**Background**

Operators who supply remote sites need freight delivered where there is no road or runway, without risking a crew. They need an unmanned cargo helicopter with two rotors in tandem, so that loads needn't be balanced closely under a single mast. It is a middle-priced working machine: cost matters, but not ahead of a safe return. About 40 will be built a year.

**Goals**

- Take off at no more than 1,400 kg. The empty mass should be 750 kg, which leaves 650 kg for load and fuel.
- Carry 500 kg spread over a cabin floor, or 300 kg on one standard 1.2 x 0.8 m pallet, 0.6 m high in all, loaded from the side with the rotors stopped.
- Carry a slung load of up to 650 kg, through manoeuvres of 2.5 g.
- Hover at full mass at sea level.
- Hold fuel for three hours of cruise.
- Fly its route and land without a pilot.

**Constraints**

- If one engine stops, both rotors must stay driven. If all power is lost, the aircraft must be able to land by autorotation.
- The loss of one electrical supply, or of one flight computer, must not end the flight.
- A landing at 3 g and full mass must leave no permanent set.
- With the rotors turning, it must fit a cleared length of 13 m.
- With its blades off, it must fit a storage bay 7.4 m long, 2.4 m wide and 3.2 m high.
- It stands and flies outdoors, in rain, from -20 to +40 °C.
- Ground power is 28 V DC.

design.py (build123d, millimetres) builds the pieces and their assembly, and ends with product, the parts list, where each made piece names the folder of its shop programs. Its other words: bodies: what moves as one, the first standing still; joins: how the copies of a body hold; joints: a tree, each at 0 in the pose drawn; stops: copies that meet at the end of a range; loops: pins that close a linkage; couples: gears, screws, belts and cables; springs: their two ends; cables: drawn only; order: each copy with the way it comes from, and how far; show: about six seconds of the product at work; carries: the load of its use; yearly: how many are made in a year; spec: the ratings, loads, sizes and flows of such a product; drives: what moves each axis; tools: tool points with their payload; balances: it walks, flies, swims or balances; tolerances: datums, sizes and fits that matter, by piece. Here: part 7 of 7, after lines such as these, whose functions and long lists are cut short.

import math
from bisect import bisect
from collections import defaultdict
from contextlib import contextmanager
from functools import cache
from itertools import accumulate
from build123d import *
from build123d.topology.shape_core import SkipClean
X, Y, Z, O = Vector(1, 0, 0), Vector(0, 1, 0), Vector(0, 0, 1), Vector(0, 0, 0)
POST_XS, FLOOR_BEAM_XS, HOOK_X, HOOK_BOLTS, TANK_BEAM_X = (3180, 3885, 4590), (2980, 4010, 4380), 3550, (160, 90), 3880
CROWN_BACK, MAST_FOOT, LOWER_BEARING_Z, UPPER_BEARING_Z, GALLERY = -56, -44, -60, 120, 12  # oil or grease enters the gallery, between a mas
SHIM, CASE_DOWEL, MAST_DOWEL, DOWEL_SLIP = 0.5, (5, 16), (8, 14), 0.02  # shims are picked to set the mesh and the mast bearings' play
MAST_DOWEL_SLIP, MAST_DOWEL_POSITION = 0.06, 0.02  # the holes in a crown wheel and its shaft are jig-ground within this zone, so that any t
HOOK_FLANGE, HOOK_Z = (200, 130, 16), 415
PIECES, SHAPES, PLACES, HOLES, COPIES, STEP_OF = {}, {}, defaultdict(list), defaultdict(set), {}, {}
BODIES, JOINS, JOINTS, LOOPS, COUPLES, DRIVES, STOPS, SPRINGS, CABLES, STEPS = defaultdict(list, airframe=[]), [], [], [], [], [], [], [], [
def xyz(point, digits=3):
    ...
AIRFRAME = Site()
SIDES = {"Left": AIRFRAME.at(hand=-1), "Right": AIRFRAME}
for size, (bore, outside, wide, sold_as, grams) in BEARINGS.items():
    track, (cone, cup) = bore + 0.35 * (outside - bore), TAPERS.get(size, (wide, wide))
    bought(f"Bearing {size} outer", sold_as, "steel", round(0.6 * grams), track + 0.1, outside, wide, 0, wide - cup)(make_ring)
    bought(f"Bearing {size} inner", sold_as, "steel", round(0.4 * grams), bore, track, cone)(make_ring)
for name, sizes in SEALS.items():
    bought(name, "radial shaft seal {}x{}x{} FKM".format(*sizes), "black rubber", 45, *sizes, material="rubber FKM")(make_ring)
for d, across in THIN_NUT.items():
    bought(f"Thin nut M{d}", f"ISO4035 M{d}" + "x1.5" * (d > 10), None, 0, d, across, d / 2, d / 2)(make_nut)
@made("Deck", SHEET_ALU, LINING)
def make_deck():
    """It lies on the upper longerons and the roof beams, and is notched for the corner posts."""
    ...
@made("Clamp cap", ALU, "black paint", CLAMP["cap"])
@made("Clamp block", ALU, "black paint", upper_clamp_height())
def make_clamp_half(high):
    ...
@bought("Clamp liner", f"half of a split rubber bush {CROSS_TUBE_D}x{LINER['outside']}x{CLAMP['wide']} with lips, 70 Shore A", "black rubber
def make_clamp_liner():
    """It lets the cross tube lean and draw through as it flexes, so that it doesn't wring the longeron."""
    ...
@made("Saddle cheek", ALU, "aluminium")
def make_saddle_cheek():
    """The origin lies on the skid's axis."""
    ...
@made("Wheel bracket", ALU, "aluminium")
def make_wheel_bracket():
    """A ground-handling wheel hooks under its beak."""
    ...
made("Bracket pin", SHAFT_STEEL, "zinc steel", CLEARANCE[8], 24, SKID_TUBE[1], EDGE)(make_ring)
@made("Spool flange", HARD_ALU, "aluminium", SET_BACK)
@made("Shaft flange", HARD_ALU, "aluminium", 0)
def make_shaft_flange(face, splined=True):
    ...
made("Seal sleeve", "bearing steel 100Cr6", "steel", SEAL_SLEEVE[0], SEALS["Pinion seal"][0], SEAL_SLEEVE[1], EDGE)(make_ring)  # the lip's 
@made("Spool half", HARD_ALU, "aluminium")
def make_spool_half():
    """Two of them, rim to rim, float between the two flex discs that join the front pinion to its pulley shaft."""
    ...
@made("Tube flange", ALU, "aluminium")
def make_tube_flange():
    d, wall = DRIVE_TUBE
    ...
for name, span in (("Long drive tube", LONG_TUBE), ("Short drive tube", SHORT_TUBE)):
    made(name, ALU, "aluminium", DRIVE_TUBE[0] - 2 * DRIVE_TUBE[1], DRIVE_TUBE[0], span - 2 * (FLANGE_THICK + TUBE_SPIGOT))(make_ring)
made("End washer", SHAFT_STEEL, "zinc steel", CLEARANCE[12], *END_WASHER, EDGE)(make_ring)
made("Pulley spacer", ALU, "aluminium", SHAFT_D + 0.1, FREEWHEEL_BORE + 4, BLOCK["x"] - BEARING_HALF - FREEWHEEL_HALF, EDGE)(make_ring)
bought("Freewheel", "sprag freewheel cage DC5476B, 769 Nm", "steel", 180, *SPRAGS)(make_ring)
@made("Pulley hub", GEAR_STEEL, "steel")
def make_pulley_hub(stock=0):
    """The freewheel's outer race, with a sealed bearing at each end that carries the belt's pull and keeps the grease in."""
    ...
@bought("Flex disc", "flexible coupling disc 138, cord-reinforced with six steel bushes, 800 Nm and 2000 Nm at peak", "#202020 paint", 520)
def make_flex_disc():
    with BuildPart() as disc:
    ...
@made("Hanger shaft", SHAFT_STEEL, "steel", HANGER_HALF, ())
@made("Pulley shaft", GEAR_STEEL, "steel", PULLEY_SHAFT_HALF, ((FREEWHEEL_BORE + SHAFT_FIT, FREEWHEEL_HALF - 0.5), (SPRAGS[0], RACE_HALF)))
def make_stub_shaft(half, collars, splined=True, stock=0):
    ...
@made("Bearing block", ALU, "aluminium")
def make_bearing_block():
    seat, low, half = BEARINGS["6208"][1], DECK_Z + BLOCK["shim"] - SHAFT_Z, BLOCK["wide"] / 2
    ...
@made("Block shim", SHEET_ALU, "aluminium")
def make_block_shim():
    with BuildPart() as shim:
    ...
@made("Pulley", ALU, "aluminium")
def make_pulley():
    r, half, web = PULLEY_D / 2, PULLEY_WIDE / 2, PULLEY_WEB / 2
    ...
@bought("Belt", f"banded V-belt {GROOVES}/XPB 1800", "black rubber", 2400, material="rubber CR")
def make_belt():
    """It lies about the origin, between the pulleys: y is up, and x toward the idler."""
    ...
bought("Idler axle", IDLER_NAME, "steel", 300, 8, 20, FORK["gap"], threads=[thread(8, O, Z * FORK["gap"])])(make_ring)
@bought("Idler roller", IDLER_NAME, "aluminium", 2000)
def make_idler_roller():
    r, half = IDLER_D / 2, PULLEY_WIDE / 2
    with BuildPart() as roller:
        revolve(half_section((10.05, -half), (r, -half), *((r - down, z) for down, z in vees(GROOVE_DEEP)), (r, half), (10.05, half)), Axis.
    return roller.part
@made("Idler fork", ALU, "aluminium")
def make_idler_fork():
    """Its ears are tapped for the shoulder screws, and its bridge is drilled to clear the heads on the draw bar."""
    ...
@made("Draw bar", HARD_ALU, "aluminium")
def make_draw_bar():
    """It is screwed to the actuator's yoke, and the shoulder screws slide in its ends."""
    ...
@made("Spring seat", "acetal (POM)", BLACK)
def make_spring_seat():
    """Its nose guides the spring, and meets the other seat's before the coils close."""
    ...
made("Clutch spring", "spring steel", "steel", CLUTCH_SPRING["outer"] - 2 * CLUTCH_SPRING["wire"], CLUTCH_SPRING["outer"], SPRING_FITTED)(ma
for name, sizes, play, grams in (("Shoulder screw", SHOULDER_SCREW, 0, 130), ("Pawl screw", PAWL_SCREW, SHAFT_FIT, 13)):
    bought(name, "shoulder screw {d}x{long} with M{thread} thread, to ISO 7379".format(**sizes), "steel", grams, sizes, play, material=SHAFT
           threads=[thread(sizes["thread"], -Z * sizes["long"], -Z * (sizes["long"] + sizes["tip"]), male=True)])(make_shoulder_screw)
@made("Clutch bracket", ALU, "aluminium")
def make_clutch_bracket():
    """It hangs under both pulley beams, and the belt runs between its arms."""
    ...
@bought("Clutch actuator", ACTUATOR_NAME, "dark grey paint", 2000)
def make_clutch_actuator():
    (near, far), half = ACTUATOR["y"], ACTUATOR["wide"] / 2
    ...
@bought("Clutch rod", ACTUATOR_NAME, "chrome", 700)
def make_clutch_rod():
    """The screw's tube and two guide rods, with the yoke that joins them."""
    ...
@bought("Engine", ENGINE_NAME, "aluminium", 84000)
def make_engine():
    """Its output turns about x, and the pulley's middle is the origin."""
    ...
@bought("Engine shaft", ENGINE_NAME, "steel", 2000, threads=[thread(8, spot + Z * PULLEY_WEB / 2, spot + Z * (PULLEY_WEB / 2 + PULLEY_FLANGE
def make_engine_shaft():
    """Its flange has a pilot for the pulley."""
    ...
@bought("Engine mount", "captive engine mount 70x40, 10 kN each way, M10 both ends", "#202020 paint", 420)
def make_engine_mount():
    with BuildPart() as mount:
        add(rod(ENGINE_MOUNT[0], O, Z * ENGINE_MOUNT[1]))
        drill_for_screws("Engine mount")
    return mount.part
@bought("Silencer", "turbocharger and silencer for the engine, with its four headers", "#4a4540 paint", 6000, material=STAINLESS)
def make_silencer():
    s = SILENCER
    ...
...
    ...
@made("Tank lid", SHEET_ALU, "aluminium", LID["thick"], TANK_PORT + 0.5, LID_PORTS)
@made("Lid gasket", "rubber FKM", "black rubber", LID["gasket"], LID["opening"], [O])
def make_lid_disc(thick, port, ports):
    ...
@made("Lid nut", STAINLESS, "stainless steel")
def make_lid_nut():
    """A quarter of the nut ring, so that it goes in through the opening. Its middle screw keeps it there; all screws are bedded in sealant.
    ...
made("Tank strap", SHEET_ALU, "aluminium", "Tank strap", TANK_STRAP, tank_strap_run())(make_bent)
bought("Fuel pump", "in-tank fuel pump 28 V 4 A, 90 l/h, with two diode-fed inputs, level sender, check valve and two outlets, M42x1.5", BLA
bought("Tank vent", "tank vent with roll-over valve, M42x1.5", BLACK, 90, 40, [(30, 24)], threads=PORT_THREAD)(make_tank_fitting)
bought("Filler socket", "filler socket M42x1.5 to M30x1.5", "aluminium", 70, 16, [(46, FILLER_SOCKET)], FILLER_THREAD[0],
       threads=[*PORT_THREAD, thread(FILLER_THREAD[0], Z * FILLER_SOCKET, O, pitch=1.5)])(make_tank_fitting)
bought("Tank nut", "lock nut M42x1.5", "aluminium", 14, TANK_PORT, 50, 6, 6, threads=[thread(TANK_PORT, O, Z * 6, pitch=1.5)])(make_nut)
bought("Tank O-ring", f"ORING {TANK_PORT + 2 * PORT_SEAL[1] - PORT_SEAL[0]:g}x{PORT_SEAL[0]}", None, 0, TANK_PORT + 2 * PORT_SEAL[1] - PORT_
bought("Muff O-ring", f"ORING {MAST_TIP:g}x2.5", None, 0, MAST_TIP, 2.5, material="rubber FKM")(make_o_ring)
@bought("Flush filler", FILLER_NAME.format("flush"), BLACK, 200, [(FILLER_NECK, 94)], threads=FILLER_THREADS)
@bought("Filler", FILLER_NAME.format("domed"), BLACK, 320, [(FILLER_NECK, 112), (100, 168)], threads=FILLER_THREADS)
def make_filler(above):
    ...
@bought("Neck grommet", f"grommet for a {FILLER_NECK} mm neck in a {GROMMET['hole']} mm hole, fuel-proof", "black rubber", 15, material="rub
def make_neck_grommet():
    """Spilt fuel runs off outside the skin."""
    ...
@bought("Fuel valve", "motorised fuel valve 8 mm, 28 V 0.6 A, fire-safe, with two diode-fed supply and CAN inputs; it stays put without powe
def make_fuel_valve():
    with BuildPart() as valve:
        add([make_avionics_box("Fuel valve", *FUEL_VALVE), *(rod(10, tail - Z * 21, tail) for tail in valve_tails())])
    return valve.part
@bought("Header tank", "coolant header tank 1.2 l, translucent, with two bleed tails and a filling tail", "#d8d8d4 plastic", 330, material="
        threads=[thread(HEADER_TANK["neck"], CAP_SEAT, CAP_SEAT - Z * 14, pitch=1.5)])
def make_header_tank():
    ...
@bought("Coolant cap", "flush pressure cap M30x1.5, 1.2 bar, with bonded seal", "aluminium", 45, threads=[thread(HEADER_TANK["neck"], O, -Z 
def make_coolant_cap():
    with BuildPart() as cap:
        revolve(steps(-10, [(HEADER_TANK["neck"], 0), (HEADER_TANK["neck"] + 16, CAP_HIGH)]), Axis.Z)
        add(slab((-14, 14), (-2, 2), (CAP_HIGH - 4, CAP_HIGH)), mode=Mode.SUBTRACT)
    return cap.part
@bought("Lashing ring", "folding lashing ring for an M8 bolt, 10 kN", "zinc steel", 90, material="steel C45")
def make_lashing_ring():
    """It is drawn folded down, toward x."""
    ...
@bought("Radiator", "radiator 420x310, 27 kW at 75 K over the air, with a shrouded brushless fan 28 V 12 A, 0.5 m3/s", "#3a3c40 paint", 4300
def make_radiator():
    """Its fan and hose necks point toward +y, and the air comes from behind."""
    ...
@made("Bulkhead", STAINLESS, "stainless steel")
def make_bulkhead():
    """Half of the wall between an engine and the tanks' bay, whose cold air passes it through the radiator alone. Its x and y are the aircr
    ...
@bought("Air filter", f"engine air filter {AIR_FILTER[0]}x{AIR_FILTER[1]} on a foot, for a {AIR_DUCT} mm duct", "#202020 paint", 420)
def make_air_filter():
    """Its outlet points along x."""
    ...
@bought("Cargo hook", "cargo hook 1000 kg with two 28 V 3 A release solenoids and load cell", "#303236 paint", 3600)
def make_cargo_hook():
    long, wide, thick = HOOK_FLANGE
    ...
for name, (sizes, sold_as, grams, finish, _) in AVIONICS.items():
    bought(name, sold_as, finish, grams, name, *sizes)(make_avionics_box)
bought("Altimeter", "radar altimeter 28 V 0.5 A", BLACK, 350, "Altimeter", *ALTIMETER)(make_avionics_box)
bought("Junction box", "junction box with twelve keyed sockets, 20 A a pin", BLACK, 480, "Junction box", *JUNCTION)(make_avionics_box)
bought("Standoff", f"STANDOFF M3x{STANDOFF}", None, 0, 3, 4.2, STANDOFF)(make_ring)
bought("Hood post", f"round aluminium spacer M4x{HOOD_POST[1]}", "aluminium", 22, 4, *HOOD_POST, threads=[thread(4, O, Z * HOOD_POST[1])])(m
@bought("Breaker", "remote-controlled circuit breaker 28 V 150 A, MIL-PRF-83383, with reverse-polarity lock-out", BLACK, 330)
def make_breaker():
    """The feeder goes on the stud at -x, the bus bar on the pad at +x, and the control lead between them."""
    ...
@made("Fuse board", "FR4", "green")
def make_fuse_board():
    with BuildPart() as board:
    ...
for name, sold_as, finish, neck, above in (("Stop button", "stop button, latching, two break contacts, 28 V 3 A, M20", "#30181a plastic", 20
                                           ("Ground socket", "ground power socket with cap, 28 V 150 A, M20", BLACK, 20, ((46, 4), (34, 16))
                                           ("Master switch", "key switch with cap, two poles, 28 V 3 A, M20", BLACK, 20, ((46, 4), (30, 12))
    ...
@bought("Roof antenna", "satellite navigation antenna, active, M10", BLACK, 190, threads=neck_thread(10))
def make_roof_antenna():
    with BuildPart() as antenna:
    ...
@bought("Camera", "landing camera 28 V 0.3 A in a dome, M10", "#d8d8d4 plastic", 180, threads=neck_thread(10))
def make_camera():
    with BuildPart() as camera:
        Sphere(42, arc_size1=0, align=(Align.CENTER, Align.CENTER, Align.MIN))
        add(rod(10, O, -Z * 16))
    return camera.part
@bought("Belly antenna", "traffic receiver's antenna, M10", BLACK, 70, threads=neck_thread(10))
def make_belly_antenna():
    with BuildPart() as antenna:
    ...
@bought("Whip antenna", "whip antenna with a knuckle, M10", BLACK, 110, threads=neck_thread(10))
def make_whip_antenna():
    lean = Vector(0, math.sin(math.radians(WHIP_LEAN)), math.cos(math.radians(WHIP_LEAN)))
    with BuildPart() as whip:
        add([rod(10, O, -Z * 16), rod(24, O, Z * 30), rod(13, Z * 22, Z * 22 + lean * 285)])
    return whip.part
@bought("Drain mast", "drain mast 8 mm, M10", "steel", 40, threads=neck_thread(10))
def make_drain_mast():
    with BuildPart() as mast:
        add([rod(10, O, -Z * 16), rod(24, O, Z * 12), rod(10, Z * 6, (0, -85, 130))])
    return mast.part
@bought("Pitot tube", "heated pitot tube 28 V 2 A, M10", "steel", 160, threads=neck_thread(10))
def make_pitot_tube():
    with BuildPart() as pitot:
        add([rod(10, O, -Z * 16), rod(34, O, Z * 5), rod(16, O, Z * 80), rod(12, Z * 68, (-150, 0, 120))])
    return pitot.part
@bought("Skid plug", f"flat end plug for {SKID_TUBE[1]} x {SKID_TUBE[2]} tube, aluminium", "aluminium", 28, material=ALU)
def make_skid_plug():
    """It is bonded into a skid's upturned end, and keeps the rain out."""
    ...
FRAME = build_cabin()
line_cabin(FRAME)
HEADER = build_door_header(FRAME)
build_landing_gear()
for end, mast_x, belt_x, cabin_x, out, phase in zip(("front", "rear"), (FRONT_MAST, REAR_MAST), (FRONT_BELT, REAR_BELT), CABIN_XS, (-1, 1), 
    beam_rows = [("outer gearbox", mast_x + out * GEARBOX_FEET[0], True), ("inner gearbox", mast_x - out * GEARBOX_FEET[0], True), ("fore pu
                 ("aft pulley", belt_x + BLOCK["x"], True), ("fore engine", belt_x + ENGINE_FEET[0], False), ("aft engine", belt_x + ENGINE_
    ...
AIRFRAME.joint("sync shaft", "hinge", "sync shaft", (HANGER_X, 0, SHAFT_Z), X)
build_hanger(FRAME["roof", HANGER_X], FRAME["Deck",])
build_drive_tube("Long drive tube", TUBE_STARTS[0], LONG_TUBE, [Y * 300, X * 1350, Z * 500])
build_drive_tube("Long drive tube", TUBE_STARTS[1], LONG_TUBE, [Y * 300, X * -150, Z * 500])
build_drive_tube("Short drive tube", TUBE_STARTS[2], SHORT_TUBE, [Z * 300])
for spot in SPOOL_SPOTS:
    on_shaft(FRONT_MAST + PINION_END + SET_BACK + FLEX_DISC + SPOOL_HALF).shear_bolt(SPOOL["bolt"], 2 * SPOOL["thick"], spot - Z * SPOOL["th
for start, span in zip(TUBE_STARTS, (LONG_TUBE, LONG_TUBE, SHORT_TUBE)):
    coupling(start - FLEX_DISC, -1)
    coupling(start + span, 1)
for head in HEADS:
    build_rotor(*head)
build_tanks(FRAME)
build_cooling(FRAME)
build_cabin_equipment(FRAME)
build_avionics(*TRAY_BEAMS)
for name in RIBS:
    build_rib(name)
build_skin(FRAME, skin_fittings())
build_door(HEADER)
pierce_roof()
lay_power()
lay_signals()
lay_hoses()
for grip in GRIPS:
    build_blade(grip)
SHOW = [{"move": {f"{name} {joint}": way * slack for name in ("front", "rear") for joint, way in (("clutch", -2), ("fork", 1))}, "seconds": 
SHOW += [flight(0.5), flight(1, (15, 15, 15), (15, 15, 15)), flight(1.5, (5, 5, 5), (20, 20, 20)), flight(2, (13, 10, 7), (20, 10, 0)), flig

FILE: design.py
product = {
    "name": "Tandem-rotor unmanned cargo helicopter",
    "yearly": 40,
    "pieces": {name: PIECES[name] for name in PLACES},
    "bodies": dict(BODIES),
    "joins": JOINS,
    "joints": JOINTS,
    "loops": LOOPS,
    "stops": STOPS,
    "springs": SPRINGS,
    "couples": COUPLES,
    "drives": DRIVES,
    "tools": [{"on": "Cargo hook-1", "at": [HOOK_X, 0, HOOK_Z], "payload_kg": 650}],
    "carries": [{"on": ["Floor-1"], "newtons": 4900}, {"on": ["Cargo hook-1"], "newtons": 6400}],
    "balances": True,
    # Rails, each 28 V and 130 A: bus A, on the left, from battery 1, the front engine's 100 A generator and the ground socket; bus B, on the right, from battery 2 and the rear generator.
    # Each source, and the tie between the buses, has its own 150 A breaker on the bus bar. The master switch opens all six. Starting current and the returns go by earth straps and the frame.
    # Each bus bar feeds a fuse board, whose outlets carry plus, minus and that bus's CAN pair. These hang on both boards through diodes, each on a fuse of its own: the six servos (12 A, 18 A at peak,
    # fused 20 A; drivers, brakes and encoders built in), the three computers, both engines' control units, both fuel pumps and the hook's two solenoids. So do the three fuel valves, which share a fuse.
    # Either bus thus flies the aircraft alone, with both engines running and its own generator charging. Each board also feeds one data link, and one radiator fan of each engine.
    # Board A feeds the front clutch and oil fan, the pitot's heater, the rear pickup and oil sensors, the blade sensor and the beacon; board B the rear clutch and oil fan, altimeter, camera and tail light.
    # The computers read the front pickup and oil sensors, pitot, static ports, air probe, camera and antennas directly.
    # They hold the front disc's tilt under 1 degree toward the tail and 2 degrees elsewhere, and check it by the blade sensor; the aircraft pitches by its two collectives. Behind that stand the stop pads.
    # Between 300 and 360 rpm they give the front rotor about 5 degrees of collective, so that its blades cone clear of their pawls while these swing.
    # The stop button opens both boards' relays, which stops the fuel pumps, and so both engines; the servos stay powered.
    # Fuel: each tank has its own filler and vent, and its pump feeds one engine through that engine's shut-off valve. The cross-feed valve, between the pumps, is opened only when one of them fails.
    # The lids, with their filler sockets, and the earth point are bonded to the frame.
    "cables": CABLES,
    "tolerances": {name: {"features": [{"at": xyz(spot + Z * (MAST_FOOT + way * MAST_DOWEL[1] / 4)), "size": "H6", "position": MAST_DOWEL_POSITION} for spot in MAST_DOWEL_SPOTS]}
                   for name, way in (("Crown wheel", -1), ("Mast", 1), ("Stub shaft", 1))},
    "order": STEPS[0],
    "show": SHOW,
    "spec": {"grams": 750000, "volts": 28},  # 1400 kg at take-off, less 650 kg of load and fuel
}
